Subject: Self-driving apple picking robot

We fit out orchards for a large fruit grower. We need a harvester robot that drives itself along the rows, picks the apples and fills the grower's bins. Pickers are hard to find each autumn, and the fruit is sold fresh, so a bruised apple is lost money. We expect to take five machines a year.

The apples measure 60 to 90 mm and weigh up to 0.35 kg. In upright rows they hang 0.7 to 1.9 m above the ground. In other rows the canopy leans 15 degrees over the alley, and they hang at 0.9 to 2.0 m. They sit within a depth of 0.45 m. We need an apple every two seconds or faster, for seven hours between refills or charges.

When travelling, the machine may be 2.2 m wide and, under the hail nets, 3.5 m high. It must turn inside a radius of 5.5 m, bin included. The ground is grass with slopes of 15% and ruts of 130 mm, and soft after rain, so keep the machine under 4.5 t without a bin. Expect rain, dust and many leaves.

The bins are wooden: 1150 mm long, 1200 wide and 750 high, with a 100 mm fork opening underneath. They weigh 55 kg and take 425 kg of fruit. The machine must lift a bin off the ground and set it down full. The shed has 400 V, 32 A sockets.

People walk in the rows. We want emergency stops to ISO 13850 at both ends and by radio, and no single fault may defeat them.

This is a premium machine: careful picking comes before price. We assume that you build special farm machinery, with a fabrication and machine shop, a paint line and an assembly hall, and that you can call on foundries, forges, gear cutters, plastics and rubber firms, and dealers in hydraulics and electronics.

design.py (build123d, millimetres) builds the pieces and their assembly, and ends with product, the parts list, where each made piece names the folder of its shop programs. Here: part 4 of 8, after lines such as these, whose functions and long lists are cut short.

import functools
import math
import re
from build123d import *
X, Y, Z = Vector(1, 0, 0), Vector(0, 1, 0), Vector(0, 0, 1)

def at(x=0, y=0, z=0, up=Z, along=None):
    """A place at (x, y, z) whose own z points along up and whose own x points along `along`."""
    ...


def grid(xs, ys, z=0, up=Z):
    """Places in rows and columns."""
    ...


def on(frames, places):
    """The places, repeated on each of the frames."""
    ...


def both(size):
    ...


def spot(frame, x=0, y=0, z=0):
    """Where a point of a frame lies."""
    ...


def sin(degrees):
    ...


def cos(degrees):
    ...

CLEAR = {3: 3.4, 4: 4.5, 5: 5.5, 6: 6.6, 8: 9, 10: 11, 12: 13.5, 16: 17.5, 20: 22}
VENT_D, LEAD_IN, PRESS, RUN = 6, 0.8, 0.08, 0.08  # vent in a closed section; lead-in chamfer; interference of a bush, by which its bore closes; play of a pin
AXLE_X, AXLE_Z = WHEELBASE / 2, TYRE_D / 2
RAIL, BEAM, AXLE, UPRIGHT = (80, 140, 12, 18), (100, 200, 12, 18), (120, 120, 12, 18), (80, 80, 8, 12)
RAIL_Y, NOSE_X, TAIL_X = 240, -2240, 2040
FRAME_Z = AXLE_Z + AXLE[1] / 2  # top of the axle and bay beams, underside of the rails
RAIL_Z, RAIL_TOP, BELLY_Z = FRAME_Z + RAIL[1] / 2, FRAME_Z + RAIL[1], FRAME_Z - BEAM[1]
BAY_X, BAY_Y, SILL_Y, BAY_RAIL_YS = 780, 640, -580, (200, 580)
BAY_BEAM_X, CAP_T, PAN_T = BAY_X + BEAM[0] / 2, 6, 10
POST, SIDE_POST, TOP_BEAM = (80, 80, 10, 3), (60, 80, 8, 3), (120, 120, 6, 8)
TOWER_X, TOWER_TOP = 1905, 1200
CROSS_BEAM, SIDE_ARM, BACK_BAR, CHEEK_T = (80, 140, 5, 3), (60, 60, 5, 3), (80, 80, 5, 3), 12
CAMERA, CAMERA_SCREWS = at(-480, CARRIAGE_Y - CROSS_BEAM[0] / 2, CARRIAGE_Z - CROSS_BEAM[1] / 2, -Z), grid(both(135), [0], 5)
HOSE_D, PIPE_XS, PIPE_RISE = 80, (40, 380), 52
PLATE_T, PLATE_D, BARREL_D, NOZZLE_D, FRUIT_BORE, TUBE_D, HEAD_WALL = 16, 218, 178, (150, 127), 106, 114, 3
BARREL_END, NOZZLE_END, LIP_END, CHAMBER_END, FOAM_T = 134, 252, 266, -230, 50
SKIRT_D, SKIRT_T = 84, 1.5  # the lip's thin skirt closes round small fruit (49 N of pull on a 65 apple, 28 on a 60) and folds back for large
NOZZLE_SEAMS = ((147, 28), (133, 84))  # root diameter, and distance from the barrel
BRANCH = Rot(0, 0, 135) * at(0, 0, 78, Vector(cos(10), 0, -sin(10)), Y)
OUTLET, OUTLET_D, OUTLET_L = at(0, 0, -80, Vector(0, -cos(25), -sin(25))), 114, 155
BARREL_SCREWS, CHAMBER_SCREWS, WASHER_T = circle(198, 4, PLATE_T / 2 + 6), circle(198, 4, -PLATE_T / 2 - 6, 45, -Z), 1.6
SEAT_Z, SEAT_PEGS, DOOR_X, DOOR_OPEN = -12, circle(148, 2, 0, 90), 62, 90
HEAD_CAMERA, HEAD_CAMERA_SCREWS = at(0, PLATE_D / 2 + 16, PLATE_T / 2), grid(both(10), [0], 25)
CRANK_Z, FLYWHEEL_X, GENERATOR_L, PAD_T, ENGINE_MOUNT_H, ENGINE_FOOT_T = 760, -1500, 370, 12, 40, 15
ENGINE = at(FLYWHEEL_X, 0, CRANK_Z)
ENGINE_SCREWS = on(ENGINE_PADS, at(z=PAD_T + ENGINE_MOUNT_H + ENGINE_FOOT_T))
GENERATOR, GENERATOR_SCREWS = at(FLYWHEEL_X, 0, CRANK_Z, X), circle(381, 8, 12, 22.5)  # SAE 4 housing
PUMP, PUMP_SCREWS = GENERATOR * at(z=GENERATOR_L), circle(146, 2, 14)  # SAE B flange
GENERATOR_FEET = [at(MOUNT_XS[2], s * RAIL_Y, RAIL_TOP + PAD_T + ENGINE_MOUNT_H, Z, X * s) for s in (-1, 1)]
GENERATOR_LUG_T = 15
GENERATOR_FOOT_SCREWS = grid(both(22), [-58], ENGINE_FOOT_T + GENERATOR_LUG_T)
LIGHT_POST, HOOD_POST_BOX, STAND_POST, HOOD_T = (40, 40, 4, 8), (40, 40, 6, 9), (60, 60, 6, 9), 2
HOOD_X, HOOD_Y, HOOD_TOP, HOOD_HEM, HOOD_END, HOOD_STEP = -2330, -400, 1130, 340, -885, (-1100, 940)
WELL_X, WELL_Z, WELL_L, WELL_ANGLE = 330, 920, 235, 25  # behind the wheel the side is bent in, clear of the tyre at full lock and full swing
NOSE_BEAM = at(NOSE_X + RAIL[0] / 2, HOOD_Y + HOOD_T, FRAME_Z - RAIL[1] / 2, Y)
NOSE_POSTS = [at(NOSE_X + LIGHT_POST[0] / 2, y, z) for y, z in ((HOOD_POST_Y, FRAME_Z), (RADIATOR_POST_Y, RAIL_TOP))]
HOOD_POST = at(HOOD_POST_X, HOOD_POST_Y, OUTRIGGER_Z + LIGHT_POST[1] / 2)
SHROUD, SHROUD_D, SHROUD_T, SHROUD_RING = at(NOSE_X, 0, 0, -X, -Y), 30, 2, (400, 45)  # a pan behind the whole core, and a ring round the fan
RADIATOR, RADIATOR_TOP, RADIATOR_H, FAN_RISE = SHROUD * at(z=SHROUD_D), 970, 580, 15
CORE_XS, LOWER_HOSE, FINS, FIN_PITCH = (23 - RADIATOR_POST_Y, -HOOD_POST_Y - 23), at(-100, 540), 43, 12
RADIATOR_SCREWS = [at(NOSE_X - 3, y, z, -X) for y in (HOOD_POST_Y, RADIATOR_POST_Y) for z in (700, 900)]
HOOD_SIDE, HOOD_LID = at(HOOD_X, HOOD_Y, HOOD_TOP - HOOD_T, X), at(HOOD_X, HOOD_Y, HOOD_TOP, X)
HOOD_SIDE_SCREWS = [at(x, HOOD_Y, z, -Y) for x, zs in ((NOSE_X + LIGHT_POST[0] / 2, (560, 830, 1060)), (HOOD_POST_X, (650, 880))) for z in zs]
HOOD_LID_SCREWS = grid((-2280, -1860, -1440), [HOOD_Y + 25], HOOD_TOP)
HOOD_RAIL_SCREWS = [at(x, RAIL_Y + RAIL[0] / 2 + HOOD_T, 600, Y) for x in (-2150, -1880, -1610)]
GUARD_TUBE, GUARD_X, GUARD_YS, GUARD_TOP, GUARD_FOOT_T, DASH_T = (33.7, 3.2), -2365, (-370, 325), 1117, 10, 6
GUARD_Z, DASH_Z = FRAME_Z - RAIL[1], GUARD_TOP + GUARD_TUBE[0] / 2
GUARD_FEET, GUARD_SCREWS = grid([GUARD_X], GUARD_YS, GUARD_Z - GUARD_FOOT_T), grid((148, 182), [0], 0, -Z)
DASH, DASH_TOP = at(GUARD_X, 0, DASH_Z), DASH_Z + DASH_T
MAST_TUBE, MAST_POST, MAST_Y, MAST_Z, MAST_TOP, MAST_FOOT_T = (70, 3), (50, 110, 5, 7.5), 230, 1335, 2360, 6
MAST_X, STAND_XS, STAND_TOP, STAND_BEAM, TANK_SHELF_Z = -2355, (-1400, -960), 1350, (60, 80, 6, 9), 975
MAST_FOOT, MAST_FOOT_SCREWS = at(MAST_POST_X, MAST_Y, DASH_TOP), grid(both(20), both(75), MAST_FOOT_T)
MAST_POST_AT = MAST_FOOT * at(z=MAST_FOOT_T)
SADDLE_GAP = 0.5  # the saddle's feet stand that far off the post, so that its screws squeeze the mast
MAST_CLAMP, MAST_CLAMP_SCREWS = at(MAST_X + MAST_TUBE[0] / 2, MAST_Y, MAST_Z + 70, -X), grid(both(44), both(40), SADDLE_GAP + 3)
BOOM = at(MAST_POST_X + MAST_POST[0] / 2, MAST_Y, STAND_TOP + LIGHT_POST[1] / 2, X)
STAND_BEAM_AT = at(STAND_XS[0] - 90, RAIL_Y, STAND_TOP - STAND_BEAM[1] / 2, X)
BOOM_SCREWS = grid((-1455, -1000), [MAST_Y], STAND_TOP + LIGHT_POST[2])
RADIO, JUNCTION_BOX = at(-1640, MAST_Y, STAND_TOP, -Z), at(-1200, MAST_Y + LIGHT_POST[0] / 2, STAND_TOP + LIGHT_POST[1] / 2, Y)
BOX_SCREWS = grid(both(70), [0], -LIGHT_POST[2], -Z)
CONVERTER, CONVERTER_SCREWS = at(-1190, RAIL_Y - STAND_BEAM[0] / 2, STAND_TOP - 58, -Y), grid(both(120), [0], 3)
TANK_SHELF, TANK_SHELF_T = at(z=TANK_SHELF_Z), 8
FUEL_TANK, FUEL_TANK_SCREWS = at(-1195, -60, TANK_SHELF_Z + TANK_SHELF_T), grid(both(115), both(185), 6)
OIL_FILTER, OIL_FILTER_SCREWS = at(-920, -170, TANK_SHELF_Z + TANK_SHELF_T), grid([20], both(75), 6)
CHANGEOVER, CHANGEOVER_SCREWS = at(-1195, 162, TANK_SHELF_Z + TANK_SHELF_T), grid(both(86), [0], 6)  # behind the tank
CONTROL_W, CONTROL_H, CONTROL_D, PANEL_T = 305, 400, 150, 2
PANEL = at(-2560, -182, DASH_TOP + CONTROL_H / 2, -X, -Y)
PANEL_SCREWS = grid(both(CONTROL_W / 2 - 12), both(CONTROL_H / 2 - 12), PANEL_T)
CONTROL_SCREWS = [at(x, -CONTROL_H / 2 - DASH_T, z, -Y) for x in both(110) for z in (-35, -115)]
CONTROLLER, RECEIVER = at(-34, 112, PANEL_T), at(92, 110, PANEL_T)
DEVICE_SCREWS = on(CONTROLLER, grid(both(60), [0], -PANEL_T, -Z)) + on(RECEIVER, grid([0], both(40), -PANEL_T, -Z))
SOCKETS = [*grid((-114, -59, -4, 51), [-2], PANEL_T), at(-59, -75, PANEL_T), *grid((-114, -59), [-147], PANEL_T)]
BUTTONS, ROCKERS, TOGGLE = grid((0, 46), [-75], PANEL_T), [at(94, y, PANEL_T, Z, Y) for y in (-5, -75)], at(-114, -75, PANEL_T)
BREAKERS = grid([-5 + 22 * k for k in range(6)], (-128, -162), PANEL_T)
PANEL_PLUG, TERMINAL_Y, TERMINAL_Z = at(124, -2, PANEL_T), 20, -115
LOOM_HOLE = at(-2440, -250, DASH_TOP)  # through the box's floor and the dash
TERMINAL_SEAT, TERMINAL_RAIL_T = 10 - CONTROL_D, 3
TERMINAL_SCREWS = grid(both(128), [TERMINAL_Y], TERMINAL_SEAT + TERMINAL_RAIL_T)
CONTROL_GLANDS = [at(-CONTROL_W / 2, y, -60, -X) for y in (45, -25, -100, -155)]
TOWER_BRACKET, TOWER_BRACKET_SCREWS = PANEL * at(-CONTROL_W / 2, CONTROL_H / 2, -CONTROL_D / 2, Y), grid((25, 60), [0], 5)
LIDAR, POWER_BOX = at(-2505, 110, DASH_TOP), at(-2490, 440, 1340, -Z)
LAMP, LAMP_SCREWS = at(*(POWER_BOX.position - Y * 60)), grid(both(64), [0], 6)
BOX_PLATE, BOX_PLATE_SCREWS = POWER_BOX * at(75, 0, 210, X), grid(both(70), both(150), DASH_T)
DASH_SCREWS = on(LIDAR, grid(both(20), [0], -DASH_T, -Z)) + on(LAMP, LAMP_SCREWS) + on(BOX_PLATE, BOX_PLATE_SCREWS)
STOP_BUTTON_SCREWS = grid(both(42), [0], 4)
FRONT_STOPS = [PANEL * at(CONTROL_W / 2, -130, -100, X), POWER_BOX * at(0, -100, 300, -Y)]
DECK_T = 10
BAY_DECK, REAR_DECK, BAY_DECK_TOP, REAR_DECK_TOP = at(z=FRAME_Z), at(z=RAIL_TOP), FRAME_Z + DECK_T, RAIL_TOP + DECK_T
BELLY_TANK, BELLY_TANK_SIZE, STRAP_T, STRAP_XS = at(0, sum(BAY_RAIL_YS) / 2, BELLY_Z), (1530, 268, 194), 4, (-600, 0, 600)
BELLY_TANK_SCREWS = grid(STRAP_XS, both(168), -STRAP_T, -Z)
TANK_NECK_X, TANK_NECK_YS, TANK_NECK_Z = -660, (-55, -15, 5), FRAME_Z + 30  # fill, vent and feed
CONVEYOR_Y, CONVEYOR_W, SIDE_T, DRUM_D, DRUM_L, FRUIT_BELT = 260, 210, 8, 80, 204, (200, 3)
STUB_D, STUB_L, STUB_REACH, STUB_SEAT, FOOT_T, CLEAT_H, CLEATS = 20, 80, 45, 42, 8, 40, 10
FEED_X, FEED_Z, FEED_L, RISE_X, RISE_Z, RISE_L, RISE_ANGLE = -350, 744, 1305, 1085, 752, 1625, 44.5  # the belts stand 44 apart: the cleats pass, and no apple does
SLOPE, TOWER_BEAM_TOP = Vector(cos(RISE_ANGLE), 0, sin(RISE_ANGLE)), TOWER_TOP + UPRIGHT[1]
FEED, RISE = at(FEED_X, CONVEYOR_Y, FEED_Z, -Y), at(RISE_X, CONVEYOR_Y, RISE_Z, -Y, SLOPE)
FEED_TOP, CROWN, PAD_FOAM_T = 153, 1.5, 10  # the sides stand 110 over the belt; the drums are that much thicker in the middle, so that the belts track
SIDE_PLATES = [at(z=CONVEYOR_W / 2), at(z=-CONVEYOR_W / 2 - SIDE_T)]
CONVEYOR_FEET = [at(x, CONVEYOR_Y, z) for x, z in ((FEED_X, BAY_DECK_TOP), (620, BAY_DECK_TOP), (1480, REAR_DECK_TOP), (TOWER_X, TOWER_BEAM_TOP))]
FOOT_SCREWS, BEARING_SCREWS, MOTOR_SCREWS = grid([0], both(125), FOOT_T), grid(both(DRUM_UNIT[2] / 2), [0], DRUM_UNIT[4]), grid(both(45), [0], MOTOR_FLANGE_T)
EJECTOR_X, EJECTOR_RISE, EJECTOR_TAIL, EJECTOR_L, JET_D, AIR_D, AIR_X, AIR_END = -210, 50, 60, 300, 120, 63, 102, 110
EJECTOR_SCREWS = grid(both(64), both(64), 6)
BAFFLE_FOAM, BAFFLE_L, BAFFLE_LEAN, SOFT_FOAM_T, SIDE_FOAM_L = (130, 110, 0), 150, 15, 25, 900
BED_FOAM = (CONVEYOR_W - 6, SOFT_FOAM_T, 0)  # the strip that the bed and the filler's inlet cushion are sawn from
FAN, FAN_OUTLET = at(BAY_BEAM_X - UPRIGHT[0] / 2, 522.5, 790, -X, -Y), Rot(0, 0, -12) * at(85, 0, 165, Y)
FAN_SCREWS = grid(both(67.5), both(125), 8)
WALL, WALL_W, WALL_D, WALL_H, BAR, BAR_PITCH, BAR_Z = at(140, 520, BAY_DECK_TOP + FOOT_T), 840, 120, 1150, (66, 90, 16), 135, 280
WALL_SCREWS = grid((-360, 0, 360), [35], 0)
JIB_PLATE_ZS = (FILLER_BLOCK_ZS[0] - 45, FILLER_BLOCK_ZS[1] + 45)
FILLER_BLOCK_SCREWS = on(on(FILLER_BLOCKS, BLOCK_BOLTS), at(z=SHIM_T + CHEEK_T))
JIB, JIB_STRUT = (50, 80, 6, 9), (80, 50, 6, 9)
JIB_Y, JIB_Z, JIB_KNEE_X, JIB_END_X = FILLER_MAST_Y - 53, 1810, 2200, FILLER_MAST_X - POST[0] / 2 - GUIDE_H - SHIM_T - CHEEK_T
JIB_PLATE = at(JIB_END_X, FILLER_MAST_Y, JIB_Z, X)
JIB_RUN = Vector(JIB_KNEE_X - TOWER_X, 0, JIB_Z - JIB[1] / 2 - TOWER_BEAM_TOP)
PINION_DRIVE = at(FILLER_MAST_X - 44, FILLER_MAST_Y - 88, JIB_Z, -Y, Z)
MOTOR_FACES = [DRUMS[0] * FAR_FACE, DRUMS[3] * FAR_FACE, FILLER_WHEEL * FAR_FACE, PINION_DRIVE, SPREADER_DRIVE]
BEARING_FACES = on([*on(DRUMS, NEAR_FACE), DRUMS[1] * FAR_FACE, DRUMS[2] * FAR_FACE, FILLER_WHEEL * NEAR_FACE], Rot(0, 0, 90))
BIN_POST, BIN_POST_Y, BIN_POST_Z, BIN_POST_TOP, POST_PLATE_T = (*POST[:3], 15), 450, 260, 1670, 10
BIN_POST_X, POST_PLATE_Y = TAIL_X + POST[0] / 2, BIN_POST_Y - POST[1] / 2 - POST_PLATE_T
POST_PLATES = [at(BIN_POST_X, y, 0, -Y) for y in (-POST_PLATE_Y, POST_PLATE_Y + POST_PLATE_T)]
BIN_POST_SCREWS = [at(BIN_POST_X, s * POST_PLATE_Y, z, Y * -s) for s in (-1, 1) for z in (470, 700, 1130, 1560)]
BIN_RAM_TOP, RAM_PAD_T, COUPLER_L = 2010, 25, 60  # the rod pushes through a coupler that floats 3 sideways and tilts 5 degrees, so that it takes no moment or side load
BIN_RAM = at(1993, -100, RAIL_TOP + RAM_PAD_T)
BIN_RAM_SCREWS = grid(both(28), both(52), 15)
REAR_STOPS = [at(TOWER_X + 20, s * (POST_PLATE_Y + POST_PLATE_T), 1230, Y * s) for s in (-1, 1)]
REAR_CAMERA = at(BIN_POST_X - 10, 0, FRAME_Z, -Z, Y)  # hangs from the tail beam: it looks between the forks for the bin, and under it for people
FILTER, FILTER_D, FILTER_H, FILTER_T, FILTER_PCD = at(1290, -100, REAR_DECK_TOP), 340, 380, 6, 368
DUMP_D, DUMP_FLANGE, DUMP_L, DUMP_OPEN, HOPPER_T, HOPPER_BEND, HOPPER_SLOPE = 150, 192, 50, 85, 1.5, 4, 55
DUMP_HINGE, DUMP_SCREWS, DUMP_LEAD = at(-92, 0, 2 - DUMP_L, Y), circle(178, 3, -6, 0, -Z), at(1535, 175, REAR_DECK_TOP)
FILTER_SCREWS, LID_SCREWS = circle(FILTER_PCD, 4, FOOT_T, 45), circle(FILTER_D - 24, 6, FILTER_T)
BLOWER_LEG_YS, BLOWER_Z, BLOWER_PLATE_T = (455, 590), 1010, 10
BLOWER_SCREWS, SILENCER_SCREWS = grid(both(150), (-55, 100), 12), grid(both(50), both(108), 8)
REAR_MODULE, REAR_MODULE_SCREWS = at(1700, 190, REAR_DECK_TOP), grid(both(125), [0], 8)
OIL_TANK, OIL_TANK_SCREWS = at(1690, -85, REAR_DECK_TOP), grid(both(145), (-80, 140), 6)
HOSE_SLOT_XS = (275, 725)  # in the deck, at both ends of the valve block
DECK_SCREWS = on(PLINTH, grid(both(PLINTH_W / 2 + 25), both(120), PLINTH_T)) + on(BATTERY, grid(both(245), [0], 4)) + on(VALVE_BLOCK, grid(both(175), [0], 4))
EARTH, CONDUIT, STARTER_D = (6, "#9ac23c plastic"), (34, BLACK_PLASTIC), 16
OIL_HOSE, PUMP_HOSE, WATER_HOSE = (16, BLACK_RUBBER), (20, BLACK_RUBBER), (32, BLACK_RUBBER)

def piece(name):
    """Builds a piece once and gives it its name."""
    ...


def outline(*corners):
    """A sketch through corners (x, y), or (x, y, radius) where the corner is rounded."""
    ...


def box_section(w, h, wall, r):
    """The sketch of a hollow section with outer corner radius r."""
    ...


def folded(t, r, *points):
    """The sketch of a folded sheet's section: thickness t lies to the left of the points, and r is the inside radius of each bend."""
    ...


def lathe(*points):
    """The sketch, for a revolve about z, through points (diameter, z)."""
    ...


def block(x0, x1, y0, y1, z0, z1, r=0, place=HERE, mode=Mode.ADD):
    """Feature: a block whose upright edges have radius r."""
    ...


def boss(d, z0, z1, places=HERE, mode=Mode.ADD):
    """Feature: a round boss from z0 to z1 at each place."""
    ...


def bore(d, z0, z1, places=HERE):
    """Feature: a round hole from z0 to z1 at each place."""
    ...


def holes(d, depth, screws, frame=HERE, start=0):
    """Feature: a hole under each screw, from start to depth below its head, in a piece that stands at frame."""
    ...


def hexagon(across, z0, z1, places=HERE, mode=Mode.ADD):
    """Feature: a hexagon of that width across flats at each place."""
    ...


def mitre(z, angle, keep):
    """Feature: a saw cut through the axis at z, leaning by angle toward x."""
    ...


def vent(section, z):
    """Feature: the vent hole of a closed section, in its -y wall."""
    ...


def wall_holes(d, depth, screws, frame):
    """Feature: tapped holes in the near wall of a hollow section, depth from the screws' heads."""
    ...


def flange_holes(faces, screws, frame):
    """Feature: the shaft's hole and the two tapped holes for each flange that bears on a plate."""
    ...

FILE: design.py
@piece("Barrel")
def make_barrel():
    with BuildPart() as part:
        z, neck = PLATE_T / 2, NOZZLE_D[0]
        revolve(lathe((0, z), (BARREL_D, z), (BARREL_D, 90, 60), (neck, BARREL_END - 10), (neck, BARREL_END - 6), (neck + 8, BARREL_END - 6), (neck + 8, BARREL_END), (0, BARREL_END)), Axis.Z)
        boss(HOSE_D, 30, 150, BRANCH)
        for screw in BARREL_SCREWS:
            block(-25, 9.5, *both(9.5), -6, 0, 9, screw)
        revolve(lathe((0, z), (BARREL_D - 2 * HEAD_WALL, z), (BARREL_D - 2 * HEAD_WALL, 88, 56), (neck - 2 * HEAD_WALL, BARREL_END - 11), (TUBE_D + 0.5, BARREL_END - 11), (TUBE_D + 0.5, BARREL_END), (0, BARREL_END)), Axis.Z, mode=Mode.SUBTRACT)
        bore(HOSE_D - 2 * HEAD_WALL, 29, 150, BRANCH)
        holes(CLEAR[6], 6, BARREL_SCREWS)
    return part.part


@piece("Nozzle")
def make_nozzle():
    with BuildPart() as part:
        wide, slim = NOZZLE_D
        revolve(lathe((TUBE_D + 2, BARREL_END), (wide + 8, BARREL_END), (wide + 8, BARREL_END + 6), (wide, BARREL_END + 6), (wide - 2, BARREL_END + 50, 200), (slim, NOZZLE_END - 10),
                      (slim - 5, NOZZLE_END - 10), (slim - 5, NOZZLE_END), (TUBE_D + 2, NOZZLE_END)), Axis.Z)
        for d, z in NOZZLE_SEAMS:
            revolve(Pos(0, 0, BARREL_END + z) * lathe((d, -1), (wide + 1, -1), (wide + 1, 1), (d, 1)), Axis.Z, mode=Mode.SUBTRACT)
    return part.part


@piece("Nozzle liner")
def make_nozzle_liner():
    with BuildPart() as part:
        boss(TUBE_D + 2, BARREL_END, NOZZLE_END)
        bore(FRUIT_BORE, BARREL_END, NOZZLE_END)
    return part.part


@piece("Lip")
def make_lip():
    with BuildPart() as part:
        slim = NOZZLE_D[1]
        revolve(lathe((slim - 4.8, NOZZLE_END - 10), (slim + 3, NOZZLE_END - 10), (slim, LIP_END, 5), (FRUIT_BORE - 2, LIP_END, 3), (FRUIT_BORE - 4, NOZZLE_END + SKIRT_T),
                      (SKIRT_D + 0.5, NOZZLE_END + SKIRT_T), (SKIRT_D, NOZZLE_END), (slim - 5, NOZZLE_END)), Axis.Z)
    return part.part


@piece("Band clamp")
def make_band_clamp():
    with BuildPart() as part:
        d = NOZZLE_D[0]
        revolve(lathe((d + 2, BARREL_END - 7.5), (d + 11, BARREL_END - 7.5), (d + 11, BARREL_END + 7.5), (d + 2, BARREL_END + 7.5), (d + 2, BARREL_END + 6), (d + 8, BARREL_END + 6), (d + 8, BARREL_END - 6), (d + 2, BARREL_END - 6)), Axis.Z)
        block(*both(7), d / 2 + 4.5, d / 2 + 15, BARREL_END - 6, BARREL_END + 6, 2)
        boss(6, -25, 20, at(0, d / 2 + 11, BARREL_END, X))
    return part.part


@piece("Chamber")
def make_chamber():
    with BuildPart() as part:
        z, inner = -PLATE_T / 2, BARREL_D - 2 * HEAD_WALL
        revolve(lathe((0, z), (BARREL_D, z), (BARREL_D, CHAMBER_END, 4), (0, CHAMBER_END)), Axis.Z)
        boss(OUTLET_D, 40, OUTLET_L, OUTLET)
        for screw in CHAMBER_SCREWS:
            block(-25, 9.5, *both(9.5), -6, 0, 9, screw)
        revolve(lathe((0, z), (inner, z), (inner, SEAT_Z), (160, SEAT_Z), (160, SEAT_Z - 3), (inner, SEAT_Z - 9), (inner, CHAMBER_END + HEAD_WALL), (0, CHAMBER_END + HEAD_WALL)), Axis.Z, mode=Mode.SUBTRACT)
        bore(OUTLET_D - 2 * HEAD_WALL, 39, OUTLET_L, OUTLET)
        for turn in range(20, 180, 35):  # slots for the air that carries the fruit away
            block(*both(15), *both(66), 70, BARREL_D, 12, Rot(0, 0, turn) * at(0, 0, CHAMBER_END + FOAM_T + 74, X), Mode.SUBTRACT)
        holes(CLEAR[6], 6, CHAMBER_SCREWS)
    return part.part


@piece("Catch foam")
def make_catch_foam():
    with BuildPart() as part:
        boss(158, 0, FOAM_T)
    return part.part


@piece("Wide washer")
def make_wide_washer():
    with BuildPart() as part:
        boss(18, 0, WASHER_T)
        bore(6.4, 0, WASHER_T)
    return part.part


@piece("Head camera")
def make_head_camera():
    with BuildPart() as part:
        block(*both(34), *both(12), 0, 25, 6)
        boss(14, 25, 28, grid(both(24), [0]))
        holes(CLEAR[4], 25, HEAD_CAMERA_SCREWS)
    return part.part


@piece("Nose beam")
def make_nose_beam():
    with BuildPart() as part:
        extrude(box_section(*RAIL), GUARD_YS[1] + 35 - HOOD_Y)
        wall_holes(8, GUARD_FOOT_T + RAIL[2], on(GUARD_FEET, GUARD_SCREWS), NOSE_BEAM)
    return part.part


@piece("Nose post")
def make_nose_post():
    with BuildPart() as part:
        extrude(box_section(*HOOD_POST_BOX), HOOD_TOP - 30 - FRAME_Z)
        wall_holes(6, 3 + HOOD_POST_BOX[2], RADIATOR_SCREWS, NOSE_POSTS[0])
        wall_holes(6, HOOD_T + HOOD_POST_BOX[2], HOOD_SIDE_SCREWS, NOSE_POSTS[0])
    return part.part


@piece("Radiator post")
def make_radiator_post():
    with BuildPart() as part:
        extrude(box_section(*HOOD_POST_BOX), RADIATOR_TOP - 40 - RAIL_TOP)
        wall_holes(6, 3 + HOOD_POST_BOX[2], RADIATOR_SCREWS, NOSE_POSTS[1])
    return part.part


@piece("Outrigger")
def make_outrigger():
    with BuildPart() as part:
        extrude(box_section(*LIGHT_POST), -HOOD_Y - HOOD_T - RAIL_Y - RAIL[0] / 2)
    return part.part


@piece("Hood post")
def make_hood_post():
    with BuildPart() as part:
        extrude(box_section(*HOOD_POST_BOX), HOOD_STEP[1] - 20 - HOOD_POST.position.Z)
        wall_holes(6, HOOD_T + HOOD_POST_BOX[2], HOOD_SIDE_SCREWS, HOOD_POST)
    return part.part


@piece("Engine pad")
def make_engine_pad():
    with BuildPart() as part:
        block(*both(45), *both(28), 0, PAD_T, 6)
        bore(12, 0, PAD_T)
    return part.part


@piece("Stand leg")
def make_stand_leg():
    with BuildPart() as part:
        extrude(box_section(*STAND_POST), STAND_TOP - STAND_BEAM[1] - RAIL_TOP)
        vent(STAND_POST, 60)
    return part.part


@piece("Shelf leg")
def make_shelf_leg():
    with BuildPart() as part:
        extrude(box_section(*STAND_POST), TANK_SHELF_Z - RAIL_TOP)
        vent(STAND_POST, 60)
    return part.part


@piece("Stand beam")
def make_stand_beam():
    with BuildPart() as part:
        extrude(box_section(*STAND_BEAM), STAND_XS[1] - STAND_XS[0] + 130)
        wall_holes(6, LIGHT_POST[2] + STAND_BEAM[2], BOOM_SCREWS, STAND_BEAM_AT)
        wall_holes(6, 3 + STAND_BEAM[2], on(CONVERTER, CONVERTER_SCREWS), STAND_BEAM_AT)
    return part.part


@piece("Tank shelf")
def make_tank_shelf():
    with BuildPart() as part:
        block(STAND_XS[0] - 40, HOOD_END + 10, -RAIL_Y - 40, RAIL_Y - STAND_POST[1] / 2, 0, TANK_SHELF_T, 8)
        holes(8, 6 + TANK_SHELF_T, on(FUEL_TANK, FUEL_TANK_SCREWS) + on(OIL_FILTER, OIL_FILTER_SCREWS) + on(CHANGEOVER, CHANGEOVER_SCREWS), TANK_SHELF)
    return part.part


@piece("Engine mount")
def make_engine_mount():
    with BuildPart() as part:
        h = ENGINE_MOUNT_H
        revolve(lathe((0, -11), (12, -11), (12, 0), (56, 0), (56, 4), (46, h / 2, 20), (56, h - 4), (56, h), (12, h), (12, h - 19), (0, h - 19)), Axis.Z)
    return part.part


@piece("Engine")
def make_engine():
    with BuildPart() as part:
        block(-630, -110, *both(165), -190, 190, 25)  # crankcase
        block(-600, -180, *both(145), -320, -190, 40)  # sump
        block(-620, -120, *both(115), 190, 280, 15)  # head
        block(-600, -140, *both(75), 280, 325, 35)  # rocker cover
        boss(404, -110, 0, at(up=X))
        bore(362, -6, 0, at(up=X))
        boss(80, -500, -220, at(0, -150, 225, X))  # exhaust manifold
        boss(130, -480, -240, at(0, -240, 215, X))  # silencer
        boss(90, -500, -220, at(0, 150, 220, X))  # inlet manifold
        boss(110, -470, -270, at(0, 195, 40, X))  # starter
        boss(150, -665, -630, at(up=X))
        boss(90, -725, -630, at(0, 0, FAN_RISE, X))
        for k in range(7):
            block(30, 190, *both(32), -3, 3, 20, at(-708, 0, FAN_RISE, X) * Rot(0, 0, k * 360 / 7) * Rot(20, 0, 0))  # fan
        for screw in on(ENGINE.inverse(), ENGINE_SCREWS[:4]):
            reach = -screw.position.Y * 0.45
            block(*both(35), min(reach, 0) - 28, max(reach, 0) + 28, -ENGINE_FOOT_T, 0, 15, screw)
        holes(CLEAR[12], ENGINE_FOOT_T, ENGINE_SCREWS, ENGINE)
        holes(10, 32, on(GENERATOR, GENERATOR_SCREWS), ENGINE)
    return part.part


@piece("Generator")
def make_generator():
    with BuildPart() as part:
        revolve(lathe((0, -5), (361.9, -5), (361.9, 0), (404, 0), (404, 12), (330, 12), (330, GENERATOR_L - 40), (260, GENERATOR_L), (101.6, GENERATOR_L), (101.6, GENERATOR_L - 11), (0, GENERATOR_L - 11)), Axis.Z)
        block(100, 195, *both(55), 140, 280, 8)  # terminal box
        for foot in on(GENERATOR.inverse(), GENERATOR_FEET):
            block(*both(38), -125, -44, ENGINE_FOOT_T, ENGINE_FOOT_T + GENERATOR_LUG_T, 6, foot)
        holes(CLEAR[10], GENERATOR_LUG_T, on(GENERATOR_FEET, GENERATOR_FOOT_SCREWS), GENERATOR)
        holes(CLEAR[10], 12, GENERATOR_SCREWS)
        holes(12, 40, on(at(z=GENERATOR_L), PUMP_SCREWS))
    return part.part


@piece("Generator foot")
def make_generator_foot():
    with BuildPart() as part:
        block(*both(40), -76, 28, 0, ENGINE_FOOT_T, 10)
        bore(CLEAR[12], 0, ENGINE_FOOT_T)
        holes(10, GENERATOR_LUG_T + ENGINE_FOOT_T, GENERATOR_FOOT_SCREWS)
    return part.part


@piece("Pumps")
def make_pumps():
    with BuildPart() as part:
        block(*both(90), *both(60), 0, 14, 40)
        boss(101.5, -9, 0)
        block(*both(58), *both(80), 14, 170, 20)
        block(*both(52), *both(70), 170, 270, 20)
        boss(100, 270, 320)
        holes(CLEAR[12], 14, PUMP_SCREWS)
    return part.part


@piece("Radiator")
def make_radiator():
    with BuildPart() as part:
        far, near = CORE_XS
        block(far, near, RADIATOR_TOP - RADIATOR_H, RADIATOR_TOP - 50, 0, 82)
        block(far + 15, near - 15, RADIATOR_TOP - 50, RADIATOR_TOP, 0, 78, 5)  # top tank
        block(far + 130, far + 136, RADIATOR_TOP - 50, RADIATOR_TOP + 2, 0, 80)  # the seam between its oil and water parts
        boss(50, RADIATOR_TOP, RADIATOR_TOP + 18, at(130, 0, 40, Y))
        for k in range(FINS):
            x = (far + near) / 2 + FIN_PITCH * (k - (FINS - 1) / 2)
            block(x - 3.5, x + 3.5, RADIATOR_TOP - 530, RADIATOR_TOP - 56, 72, 82, mode=Mode.SUBTRACT)
        heads = grid((far + 11, near - 11), [RADIATOR_TOP - drop for drop in (70, 110, 250, 380, 520)], 82)  # the screws of its side channels
        boss(10, 0, 3, heads)
        hexagon(4, 1, 3, heads, Mode.SUBTRACT)
    return part.part


@piece("Fan shroud")
def make_fan_shroud():
    with BuildPart() as part:
        (far, near), low, t, fan = CORE_XS, RADIATOR_TOP - RADIATOR_H, SHROUD_T, at(0, CRANK_Z + FAN_RISE)
        block(far - 41, near + 41, low + 40, RADIATOR_TOP - 50, 0, 3)
        block(far, near, low, RADIATOR_TOP + 15, 0, SHROUD_D)
        block(far + t, near - t, low + t, RADIATOR_TOP + 15 - t, t, SHROUD_D - t, mode=Mode.SUBTRACT)
        block(far + t, near - t, low + t, RADIATOR_TOP - 52, t, SHROUD_D, mode=Mode.SUBTRACT)
        boss(SHROUD_RING[0] + 2 * t, -SHROUD_RING[1], 0, fan)
        bore(SHROUD_RING[0], -SHROUD_RING[1], t, fan)
        bore(WATER_HOSE[0] + 2, 0, t, LOWER_HOSE)
        holes(CLEAR[6], 3, RADIATOR_SCREWS, SHROUD)
    return part.part


@piece("Fuel tank")
def make_fuel_tank():
    with BuildPart() as part:
        revolve(at(0, 0, 175, X) * lathe((0, -165), (330, -165, 30), (330, 165, 30), (0, 165)), Axis((0, 0, 175), X))
        for x in both(115):
            boss(336, *both(14), at(x, 0, 175, X))
            block(x - 15, x + 15, *both(200), 0, 6, 5)
            block(x - 12, x + 12, *both(90), 6, 40)
        boss(70, 330, 362)
        holes(CLEAR[8], 6, FUEL_TANK_SCREWS)
    return part.part


@piece("Belly tank")
def make_belly_tank():
    with BuildPart() as part:
        l, w, h = BELLY_TANK_SIZE
        block(*both(l / 2), *both(w / 2), -STRAP_T, h, 20)
        for x in STRAP_XS:
            block(x - 25, x + 25, *both(182), -STRAP_T, 0, 8)
        for y, d in zip(TANK_NECK_YS, (32, 8, 8)):
            boss(d, h, TANK_NECK_Z - BELLY_Z, at(TANK_NECK_X, y))
        holes(CLEAR[8], STRAP_T, BELLY_TANK_SCREWS)
    return part.part


@piece("Oil filter")
def make_oil_filter():
    with BuildPart() as part:
        revolve(at(0, 0, 68, X) * lathe((0, -90), (116, -90, 25), (116, 30), (126, 30), (126, 95, 25), (0, 95)), Axis((0, 0, 68), X))
        block(0, 40, *both(90), 0, 6, 5)
        block(5, 35, *both(35), 6, 25)
        holes(CLEAR[8], 6, OIL_FILTER_SCREWS)
    return part.part


@piece("Hood side")
def make_hood_side():
    with BuildPart() as part:
        top, axle, step = HOOD_TOP - HOOD_T, -AXLE_X - HOOD_X, HOOD_STEP[0] - HOOD_X
        extrude(folded(HOOD_T, 2, (42, 0), (0, 0), (0, HOOD_HEM - top)), HOOD_END - HOOD_X)
        face = at(50, -top, 0, -X, Z)  # x along the vehicle, y up from the ground
        arch = [(495, 300), (495, 610, 250), (WELL_X + 3, 860), (WELL_X + 3, WELL_Z + 10)]
        extrude(face * outline(*[(axle + s * x, *rest) for s in (1, -1) for x, *rest in arch[::s]]), 60, mode=Mode.SUBTRACT)
        well = folded(HOOD_T, 2, (0, 10), (0, 0), (WELL_L * sin(WELL_ANGLE), -WELL_L * cos(WELL_ANGLE)))
        extrude(Pos(0, WELL_Z - top, axle) * well, WELL_X, both=True)
        block(step, 2 * step, HOOD_STEP[1], 2 * top, 0, 60, 10, face, Mode.SUBTRACT)
        holes(CLEAR[6], HOOD_T, HOOD_SIDE_SCREWS, HOOD_SIDE)
        holes(8.7, 2 * HOOD_T, HOOD_LID_SCREWS, HOOD_SIDE)
    return part.part


@piece("Hood nut")
def make_hood_nut():
    with BuildPart() as part:
        revolve(lathe((6, -0.9), (8.7, -0.9), (8.7, 0), (11, 0), (11, 4), (6, 4)), Axis.Z)
    return part.part


@piece("Hood lid")
def make_hood_lid():
    with BuildPart() as part:
        far, long, short = RAIL_Y + RAIL[0] / 2 + HOOD_T - HOOD_Y, 960, 770
        extrude(folded(HOOD_T, 2, (far, 560 - HOOD_TOP), (far, -100), (far - 110, 0), (4, 0)), long)
        extrude(at(0, 1, 0, -Y) * outline((0, long), (490, short), (far + 1, short), (far + 1, long + 1), (0, long + 1)), HOOD_TOP, mode=Mode.SUBTRACT)
        holes(CLEAR[6], HOOD_T, HOOD_LID_SCREWS + HOOD_RAIL_SCREWS, HOOD_LID)
    return part.part


@piece("Guard upright")
def make_guard_upright():
    with BuildPart() as part:
        boss(GUARD_TUBE[0], 0, GUARD_TOP)
        bore(GUARD_TUBE[0] - 2 * GUARD_TUBE[1], 0, GUARD_TOP)
        mitre(GUARD_TOP - GUARD_Z, 45, Keep.BOTTOM)
        bore(4, 0, GUARD_TUBE[0], at(0, 0, 30, -X))  # vent
    return part.part


@piece("Guard rail")
def make_guard_rail():
    with BuildPart() as part:
        span = GUARD_YS[1] - GUARD_YS[0]
        boss(GUARD_TUBE[0], -20, span + 20)
        bore(GUARD_TUBE[0] - 2 * GUARD_TUBE[1], -20, span + 20)
        mitre(0, -45, Keep.TOP)
        mitre(span, 45, Keep.BOTTOM)
    return part.part


@piece("Guard bar")
def make_guard_bar():
    with BuildPart() as part:
        block(GUARD_YS[0] - 10, GUARD_YS[1] + 10, *both(15), 0, 6, 4)
    return part.part


@piece("Guard foot")
def make_guard_foot():
    with BuildPart() as part:
        block(-26, 202, *both(26), 0, GUARD_FOOT_T, 10)
        holes(CLEAR[8], GUARD_FOOT_T, GUARD_SCREWS)
    return part.part


@piece("Dash")
def make_dash():
    with BuildPart() as part:
        back, near, far = spot(BOX_PLATE, z=DASH_T).X - GUARD_X, POWER_BOX.position.Y - 105, POWER_BOX.position.Y + 95
        extrude(outline((-190, -330, 10), (15, -330, 10), (15, MAST_Y - 95, 10), (108, MAST_Y - 95, 10), (108, MAST_Y + 95, 10), (15, far, 10), (back, far), (back, near, 4), (-190, near, 10)), DASH_T)
        holes(6, MAST_FOOT_T + DASH_T, on(MAST_FOOT, MAST_FOOT_SCREWS), DASH)
        holes(CLEAR[6], DASH_T, on(PANEL, CONTROL_SCREWS) + DASH_SCREWS[:2], DASH)
        holes(CONDUIT[0] + 2, DASH_T, [LOOM_HOLE], DASH)
    return part.part


@piece("Box plate")
def make_box_plate():
    with BuildPart() as part:
        block(*both(95), *both(175), 0, DASH_T, 10)
        holes(CLEAR[6], DASH_T, BOX_PLATE_SCREWS)
    return part.part


@piece("Mast foot")
def make_mast_foot():
    with BuildPart() as part:
        block(*both(35), *both(90), 0, MAST_FOOT_T, 8)
        bore(25, 0, MAST_FOOT_T)
        holes(CLEAR[6], MAST_FOOT_T, MAST_FOOT_SCREWS)
    return part.part


@piece("Mast post")
def make_mast_post():
    with BuildPart() as part:
        extrude(box_section(*MAST_POST), MAST_Z + 135 - MAST_POST_AT.position.Z)
        wall_holes(5, SADDLE_GAP + 3 + MAST_POST[2], on(MAST_CLAMP, MAST_CLAMP_SCREWS), MAST_POST_AT)
    return part.part


@piece("Boom")
def make_boom():
    with BuildPart() as part:
        extrude(box_section(*LIGHT_POST), STAND_XS[1] - BOOM.position.X)
        screws = BOOM_SCREWS + on([RADIO, JUNCTION_BOX], BOX_SCREWS)
        holes(CLEAR[6], LIGHT_POST[2], screws, BOOM)
        holes(12, 0, screws, BOOM, -LIGHT_POST[1])  # for the screws and their driver
    return part.part


@piece("Mast")
def make_mast():
    with BuildPart() as part:
        boss(MAST_TUBE[0], 0, MAST_TOP - MAST_Z)
        bore(MAST_TUBE[0] - 2 * MAST_TUBE[1], 0, MAST_TOP - MAST_Z)
    return part.part


@piece("Mast plug")
def make_mast_plug():
    with BuildPart() as part:
        d = MAST_TUBE[0] - 2 * MAST_TUBE[1] + 1.5  # over its ribs
        revolve(lathe((0, 2), (d - 12, 2), (d - 12, -15), (d - 4, -15), (d, -12), (d, 0), (MAST_TUBE[0], 0), (MAST_TUBE[0], 6, 4), (0, 6)), Axis.Z)
    return part.part


@piece("Mast clamp")
def make_mast_clamp():
    with BuildPart() as part:
        r, side = MAST_TUBE[0] / 2, at(0, 60, 0, -Y)
        block(*both(55), *both(60), SADDLE_GAP, SADDLE_GAP + 3, 4)
        extrude(side * outline((-r - 3, SADDLE_GAP), (r + 3, SADDLE_GAP), (r + 3, 2 * r + 3, r + 3), (-r - 3, 2 * r + 3, r + 3)), 120)
        extrude(side * outline((-r, 0), (r, 0), (r, 2 * r, r), (-r, 2 * r, r)), 120, mode=Mode.SUBTRACT)
        holes(CLEAR[5], 3, MAST_CLAMP_SCREWS)
    return part.part


@piece("Radio")
def make_radio():
    with BuildPart() as part:
        block(*both(105), *both(45), 0, 55, 10)
        holes(6, LIGHT_POST[2] + 12, BOX_SCREWS)
    return part.part


@piece("Junction box")
def make_junction_box():
    with BuildPart() as part:
        block(*both(220), -35, 19, 0, 130, 8)
        holes(6, LIGHT_POST[2] + 12, BOX_SCREWS)
    return part.part


@piece("Converter")
def make_converter():
    with BuildPart() as part:
        block(*both(140), -20, 12, 0, 3)
        block(*both(150), -115, -18, 0, 60, 8)
        for k in range(19):  # upright fins
            block(15 * k - 137, 15 * k - 133, -115, -18, 60, 80)
        holes(CLEAR[6], 3, CONVERTER_SCREWS)
    return part.part


@piece("Changeover")
def make_changeover():
    with BuildPart() as part:
        block(*both(97), *both(16), 0, 6, 6)
        block(*both(74), *both(44), 0, 130, 8)
        holes(CLEAR[8], 6, CHANGEOVER_SCREWS)
    return part.part


@piece("Control case")
def make_control_case():
    with BuildPart() as part:
        w, h = CONTROL_W / 2, CONTROL_H / 2
        block(*both(w), *both(h), -CONTROL_D, 0, 8)
        block(*both(w - 8), *both(h - 8), 2 - CONTROL_D, 0, 4, mode=Mode.SUBTRACT)
        boss(16, -20, -PANEL_T, PANEL_SCREWS)
        boss(12, -TERMINAL_RAIL_T - 9, -TERMINAL_RAIL_T, TERMINAL_SCREWS)
        holes(4, TERMINAL_RAIL_T + 7, TERMINAL_SCREWS)
        holes(CONDUIT[0] + 2, 0, [LOOM_HOLE], PANEL, -8)
        holes(5, 14, PANEL_SCREWS)
        holes(6, DASH_T + 9, CONTROL_SCREWS)
        holes(6, 14, on(TOWER_BRACKET, TOWER_BRACKET_SCREWS), PANEL)
        holes(5, 13, on(FRONT_STOPS[0], STOP_BUTTON_SCREWS), PANEL)
        boss(28, 0, 22, CONTROL_GLANDS)
        bore(15, -9, 22, CONTROL_GLANDS)
    return part.part


@piece("Terminal strip")
def make_terminal_strip():
    """On two bosses in the back of the control box"""
    with BuildPart() as part:
        block(*both(136), TERMINAL_Y - 17.5, TERMINAL_Y + 17.5, TERMINAL_SEAT, TERMINAL_SEAT + TERMINAL_RAIL_T)
        block(*both(120), TERMINAL_Y - 20, TERMINAL_Y + 20, TERMINAL_SEAT + TERMINAL_RAIL_T, TERMINAL_Z)
        holes(CLEAR[4], TERMINAL_RAIL_T, TERMINAL_SCREWS)
    return part.part


@piece("Control panel")
def make_control_panel():
    with BuildPart() as part:
        block(*both(CONTROL_W / 2), *both(CONTROL_H / 2), 0, PANEL_T, 8)
        holes(CLEAR[5], PANEL_T, PANEL_SCREWS)
        holes(CLEAR[4], PANEL_T, DEVICE_SCREWS)
        holes(22.4, PANEL_T, [*SOCKETS, *BUTTONS, CONTROLLER, RECEIVER])
        holes(12.3, PANEL_T, [*BREAKERS, TOGGLE, PANEL_PLUG])
        for rocker in ROCKERS:
            block(*both(9.6), *both(6.45), -PANEL_T, 0, 0, rocker, Mode.SUBTRACT)
    return part.part


@piece("Engine controller")
def make_engine_controller():
    with BuildPart() as part:
        block(*both(82.5), *both(53), 0, 14, 7)
        block(-70, -5, 5, 40, 13, 14, 3, mode=Mode.SUBTRACT)
        boss(12, 14, 15, grid((-5, 25, 55), [-30]) + grid([15], (8, 22, 36)))
        holes(4, 10, DEVICE_SCREWS, CONTROLLER)
    return part.part


@piece("Radio stop")
def make_radio_stop():
    with BuildPart() as part:
        block(*both(30), *both(56), 0, 22, 12)
        block(*both(21), 5, 44, 21, 22, 3, mode=Mode.SUBTRACT)  # display
        boss(9, 22, 23, [at(-16, -22), at(0, -36), at(16, -22)])  # keys
        holes(4, 10, DEVICE_SCREWS, RECEIVER)
    return part.part


@piece("Socket")
def make_socket():
    with BuildPart() as part:
        revolve(lathe((0, -22), (22, -22), (22, 0), (42, 0), (42, 5), (34, 6), (34, 16, 3), (0, 16)), Axis.Z)
        block(*both(17), *both(4), 16, 19, 3)
        block(*both(10), 16, 26, 0, 12, 2)  # the cap's hinge
        block(*both(4), -31, -16, 0, 10, 2)  # and its latch
    return part.part


@piece("Button")
def make_button():
    with BuildPart() as part:
        revolve(lathe((0, -30), (22, -30), (22, 0), (30, 0), (30, 8), (24, 8), (24, 15, 4), (0, 15)), Axis.Z)
    return part.part


@piece("Panel nut")
def make_panel_nut():
    with BuildPart() as part:
        hexagon(27, 0, 5)
        bore(22, 0, 5)
    return part.part


@piece("Breaker")
def make_breaker():
    with BuildPart() as part:
        block(*both(7), *both(12), -32, -PANEL_T, 1)
        boss(12, -PANEL_T, 6)
        boss(7, 6, 11)
    return part.part


@piece("Rocker")
def make_rocker():
    with BuildPart() as part:
        block(*both(3.9), *both(2.4), -17.1, -11)
        block(*both(9.5), *both(6.35), -11, 0)
        block(*both(10.5), *both(7.5), 0, 2)
        extrude(at(0, 5, 0, -Y) * outline((-8.3, 2), (8.3, 2), (8.3, 5), (-8.3, 3)), 10)
    return part.part


@piece("Toggle")
def make_toggle():
    with BuildPart() as part:
        block(*both(8), *both(14), -24, -PANEL_T, 1)
        boss(12, -PANEL_T, 8)
        revolve(lathe((0, 8), (4, 8), (6, 26, 2), (0, 26)), Axis.Z)
    return part.part


@piece("Panel plug")
def make_panel_plug():
    with BuildPart() as part:
        revolve(lathe((0, -10), (12, -10), (12, 0), (18, 0), (18, 3, 1), (0, 3)), Axis.Z)
        block(*both(9), *both(1), 1.5, 3, mode=Mode.SUBTRACT)
    return part.part


@piece("Switch nut")
def make_switch_nut():
    with BuildPart() as part:
        hexagon(15, 0, 2.5)
        bore(12, 0, 2.5)
    return part.part


@piece("Tower bracket")
def make_tower_bracket():
    with BuildPart() as part:
        block(-95, 75, *both(30), 0, 5, 10)
        bore(12, 0, 5, at(-60))
        holes(CLEAR[6], 5, TOWER_BRACKET_SCREWS)
    return part.part


@piece("Signal tower")
def make_signal_tower():
    with BuildPart() as part:
        boss(12, -14, 0)
        boss(50, 0, 145)
        boss(52, 0, 3, [at(z=22 * k) for k in range(1, 7)])
    return part.part


@piece("Lidar")
def make_lidar():
    with BuildPart() as part:
        revolve(lathe((0, 0), (103, 0), (103, 20), (98, 22), (98, 56), (103, 58), (103, 72, 5), (0, 72)), Axis.Z)
        holes(6, DASH_T + 10, DASH_SCREWS, LIDAR)
    return part.part

@piece("Work lamp")
def make_work_lamp():
    with BuildPart() as part:
        block(*both(73), *both(20), 0, 6, 8)
        block(*both(25), *both(20), 6, 50, 10)
        block(*both(75), *both(45), *both(55), 12, at(0, 0, 90, -X))
        block(*both(62), *both(34), 52, 55, 6, at(0, 0, 90, -X), Mode.SUBTRACT)
        for z in range(-30, 31, 10):  # cooling ribs
            block(*both(78), z - 2, z + 2, -50, 45, 0, at(0, 0, 90, -X))
        boss(5, 55, 56.5, on(at(0, 0, 90, -X), grid(both(66), both(36))))  # bezel screws
        holes(CLEAR[6], 6, LAMP_SCREWS)
    return part.part


@piece("Power box")
def make_power_box():
    with BuildPart() as part:
        block(*both(75), *both(100), 0, 420, 8)
        front = at(-75, 0, 110, -X)
        block(*both(55), *both(55), 0, 10, 10, front)
        revolve(front * lathe((0, 10), (96, 10), (96, 32), (104, 32), (104, 42, 4), (0, 42)), Axis(front.position, X))  # the inlet, with its lid shut
        block(-115, -84, *both(20), 50, 66)
        boss(7, 10, 12, on(front, grid(both(45), both(45))))  # its flange screws
        boss(13, 0, 6, [at(-75, y, 385, -X) for y in (-36, 0, 36)])  # breaker buttons
        holes(6, DASH_T + 10, DASH_SCREWS, POWER_BOX)
        holes(5, 14, on(FRONT_STOPS[1], STOP_BUTTON_SCREWS), POWER_BOX)
    return part.part


@piece("Bay deck")
def make_bay_deck():
    with BuildPart() as part:
        x, near = BAY_X - 10, BAY_RAIL_YS[0] - BEAM[0] / 2 + 10
        extrude(outline((-x, 105, 10), (FEED_X + 45, 105, 10), (FEED_X + 45, near, 10), (560, near, 10), (560, 105, 10), (x, 105, 10), (x, 790, 20), (-x, 790, 20)), DECK_T)
        for x in HOSE_SLOT_XS:
            block(x - 25, x + 25, 650, 772, 0, DECK_T, 15, mode=Mode.SUBTRACT)
        holes(8, FOOT_T + DECK_T, on(CONVEYOR_FEET[:2], FOOT_SCREWS) + on(WALL, WALL_SCREWS) + DECK_SCREWS, BAY_DECK)
        block(TANK_NECK_X - 25, TANK_NECK_X + 25, TANK_NECK_YS[0] - 25, TANK_NECK_YS[2] + 12, 0, DECK_T, 10, at(0, BELLY_TANK.position.Y), Mode.SUBTRACT)
    return part.part


@piece("Rear deck")
def make_rear_deck():
    with BuildPart() as part:
        y = RAIL_Y + RAIL[0] / 2 - 12
        extrude(outline((900, -y, 10), (1860, -y, 10), (1860, y, 10), (1540, y, 20), (1540, 415, 15), (1420, 415, 15), (1420, y, 20), (900, y, 10)), DECK_T)
        holes(8, FOOT_T + DECK_T, on(CONVEYOR_FEET[2], FOOT_SCREWS) + on(FILTER, FILTER_SCREWS) + on(OIL_TANK, OIL_TANK_SCREWS) + on(REAR_MODULE, REAR_MODULE_SCREWS), REAR_DECK)
        block(*both(118), -DUMP_FLANGE / 2 - 3, 146, -DECK_T, 0, 15, REAR_DECK.inverse() * FILTER, Mode.SUBTRACT)  # for the dump valve
        holes(16, DECK_T, [DUMP_LEAD], REAR_DECK)
    return part.part


@piece("Tail beam")
def make_tail_beam():
    with BuildPart() as part:
        extrude(box_section(*RAIL), 2 * POST_PLATE_Y)
        bore(VENT_D, -RAIL[2] - 1, 1, at(0, RAIL[1] / 2, POST_PLATE_Y, Y))
        wall_holes(5, 5 + RAIL[2], on(REAR_CAMERA, CAMERA_SCREWS), at(BIN_POST_X, -POST_PLATE_Y, RAIL_Z, Y))
    return part.part


@piece("Tower beam")
def make_tower_beam():
    with BuildPart() as part:
        extrude(box_section(*UPRIGHT), 2 * POST_PLATE_Y)
        wall_holes(8, FOOT_T + UPRIGHT[2], on(CONVEYOR_FEET[3], FOOT_SCREWS), at(TOWER_X, -POST_PLATE_Y, TOWER_TOP + UPRIGHT[1] / 2, Y))
    return part.part


@piece("Post plate")
def make_post_plate():
    with BuildPart() as part:
        w, tower = POST[0] / 2, TOWER_X - BIN_POST_X - UPRIGHT[0] / 2 - 10
        extrude(outline((w, 430, 8), (w, 1610, 8), (tower + 90, 1610, 20), (tower, TOWER_BEAM_TOP + 20, 20), (tower, TOWER_TOP - 30, 20), (-w, 950, 40), (-w, 430, 8)), POST_PLATE_T)
        holes(CLEAR[10], POST_PLATE_T, BIN_POST_SCREWS, POST_PLATES[0])
        holes(5, 4 + POST_PLATE_T, on(REAR_STOPS[0], STOP_BUTTON_SCREWS), POST_PLATES[0])
    return part.part


@piece("Ram pad")
def make_ram_pad():
    with BuildPart() as part:
        block(*both(45), -RAIL_Y - 25 - BIN_RAM.position.Y, RAIL_Y + 25 - BIN_RAM.position.Y, 0, RAM_PAD_T, 6)
        bore(62, 0, RAM_PAD_T)
        bore(10, -2 * RAM_PAD_T, RAM_PAD_T, BIN_RAM_SCREWS)
    return part.part


@piece("Jib strut")
def make_jib_strut():
    with BuildPart() as part:
        lean = JIB_RUN.get_angle(Z)
        extrude(Pos(0, 0, -40) * box_section(*JIB_STRUT), JIB_RUN.length + 80)
        mitre(0, lean, Keep.TOP)
        mitre(JIB_RUN.length, lean, Keep.BOTTOM)
        bore(VENT_D, -JIB_STRUT[2] - 1, 1, at(0, JIB_STRUT[1] / 2, 80, Y))
    return part.part


@piece("Jib")
def make_jib():
    with BuildPart() as part:
        extrude(box_section(*JIB), JIB_END_X - JIB_KNEE_X + 50)
    return part.part


@piece("Jib plate")
def make_jib_plate():
    with BuildPart() as part:
        low, high = (z - JIB_Z for z in JIB_PLATE_ZS)
        extrude(outline((-80, -60), (-40, -60, 5), (-34, low - 19, 5), (-20, low - 19, 3), (-14, low, 3), (38, low, 10), (38, high, 10), (-35, high, 10), (-80, 60)), CHEEK_T)
        holes(CLEAR[6], CHEEK_T, FILLER_BLOCK_SCREWS, JIB_PLATE)
    return part.part


@piece("Pinion bracket")
def make_pinion_bracket():
    with BuildPart() as part:
        block(*both(62), -40, 52, 0, 8, 10)
        flange_holes(PINION_DRIVE, MOTOR_SCREWS, PINION_DRIVE * at(z=-8))
    return part.part


@piece("Blower leg")
def make_blower_leg():
    with BuildPart() as part:
        extrude(box_section(*UPRIGHT), BLOWER_Z - UPRIGHT[1] - FRAME_Z)
        vent(UPRIGHT, 60)
        wall_holes(8, 8 + UPRIGHT[2], on(FAN, FAN_SCREWS), at(BAY_BEAM_X, BLOWER_LEG_YS[0], FRAME_Z))
    return part.part


@piece("Blower arm")
def make_blower_arm():
    with BuildPart() as part:
        extrude(box_section(*UPRIGHT), 640)
    return part.part


@piece("Blower plate")
def make_blower_plate():
    with BuildPart() as part:
        block(*both(175), -155, 125, 0, BLOWER_PLATE_T, 10)
        bore(10, -30, 10, BLOWER_SCREWS)
    return part.part


@piece("Conveyor foot")
def make_conveyor_foot():
    with BuildPart() as part:
        block(*both(30), *both(138), 0, FOOT_T, 8)
        holes(CLEAR[8], FOOT_T, FOOT_SCREWS)
    return part.part


@piece("Feed side")
def make_feed_side():
    with BuildPart() as part:
        foot, knee = BAY_DECK_TOP + FOOT_T - FEED_Z, BAY_X - 40 - FEED_X
        extrude(outline((-70, foot), (knee - 60, foot), (knee, -75, 20), (FEED_L + 47, -75, 10), (FEED_L + 47, FEED_TOP, 10), (-70, FEED_TOP, 20)), SIDE_T)
        flange_holes(BEARING_FACES[:2], BEARING_SCREWS, FEED * SIDE_PLATES[0])
        flange_holes(MOTOR_FACES[0], MOTOR_SCREWS, FEED * SIDE_PLATES[1])
    return part.part


@piece("Ejector stand")
def make_ejector_stand():
    with BuildPart() as part:
        w = CONVEYOR_W / 2 + SIDE_T
        extrude(outline((-w, -EJECTOR_RISE), (w, -EJECTOR_RISE), (76, 76, 12), (-76, 76, 12)), SIDE_T)
        block(*both(CONVEYOR_W / 2), -EJECTOR_RISE - 50, -EJECTOR_RISE, 0, SIDE_T)  # a tongue between the conveyor's sides
        bore(OUTLET_D + 1, 0, SIDE_T)
        holes(6, 6 + SIDE_T, EJECTOR_SCREWS, at(z=-SIDE_T))
    return part.part


@piece("Baffle stand")
def make_baffle_stand():
    with BuildPart() as part:
        w, top = CONVEYOR_W / 2 + SIDE_T, BAFFLE_FOAM[0] + 5 - EJECTOR_RISE
        extrude(outline((-w, -EJECTOR_RISE), (w, -EJECTOR_RISE), (66, top, 12), (-32, top, 12)), SIDE_T)  # the near edge leans clear of the arm's base; the air hose passes over it
    return part.part


@piece("Baffle foam")
def make_baffle_foam():
    with BuildPart() as part:
        block(*both(BAFFLE_FOAM[0] / 2), *both(BAFFLE_FOAM[1] / 2), 0, 2 * BAFFLE_L)
        mitre(BAFFLE_L, BAFFLE_LEAN, Keep.BOTTOM)
    return part.part


@piece("Ejector")
def make_ejector():
    with BuildPart() as part:
        wall = 2 * HEAD_WALL
        revolve(lathe((0, 0), (156, 0), (156, 60), (JET_D + wall, 95), (JET_D + wall, EJECTOR_L), (0, EJECTOR_L)), Axis.Z)
        block(*both(74), *both(74), 0, 6, 10)
        block(30, AIR_X + 36, *both(36), 0, 58, 20)  # air box
        boss(AIR_D, 50, AIR_END, at(AIR_X))
        revolve(lathe((0, 6), (150, 6), (150, 58), (JET_D, 93), (JET_D, EJECTOR_L), (0, EJECTOR_L)), Axis.Z, mode=Mode.SUBTRACT)
        block(30, AIR_X + 33, *both(33), 6, 55, 17, mode=Mode.SUBTRACT)
        bore(AIR_D - wall, 50, AIR_END, at(AIR_X))
        boss(OUTLET_D, -EJECTOR_TAIL, 102)  # the fruit's tube, which leaves the ring slot round its end
        bore(OUTLET_D - wall, -EJECTOR_TAIL, 102)
        holes(CLEAR[6], 6, EJECTOR_SCREWS)
    return part.part


@piece("Ejector fan")
def make_ejector_fan():
    with BuildPart() as part:
        block(*both(85), *both(140), 0, 8, 12)
        revolve(lathe((0, 8), (130, 8), (130, 130), (240, 130, 20), (240, 200, 20), (150, 200), (150, 216, 5), (0, 216)), Axis.Z)  # motor, volute and inlet filter
        boss(AIR_D, 0, 150, FAN_OUTLET)
        bore(AIR_D - 6, 115, 150, FAN_OUTLET)
        holes(CLEAR[8], 8, FAN_SCREWS)
    return part.part


@piece("Feed bed")
def make_feed_bed():
    with BuildPart() as part:
        block(55, FEED_L - 55, *both(CONVEYOR_W / 2), 0, 3)
    return part.part


@piece("Bed foam")
def make_bed_foam():
    """The belt slides on its smooth, washable skin."""
    with BuildPart() as part:
        block(55, FEED_L - 55, *both(BED_FOAM[0] / 2), 0, SOFT_FOAM_T)
    return part.part
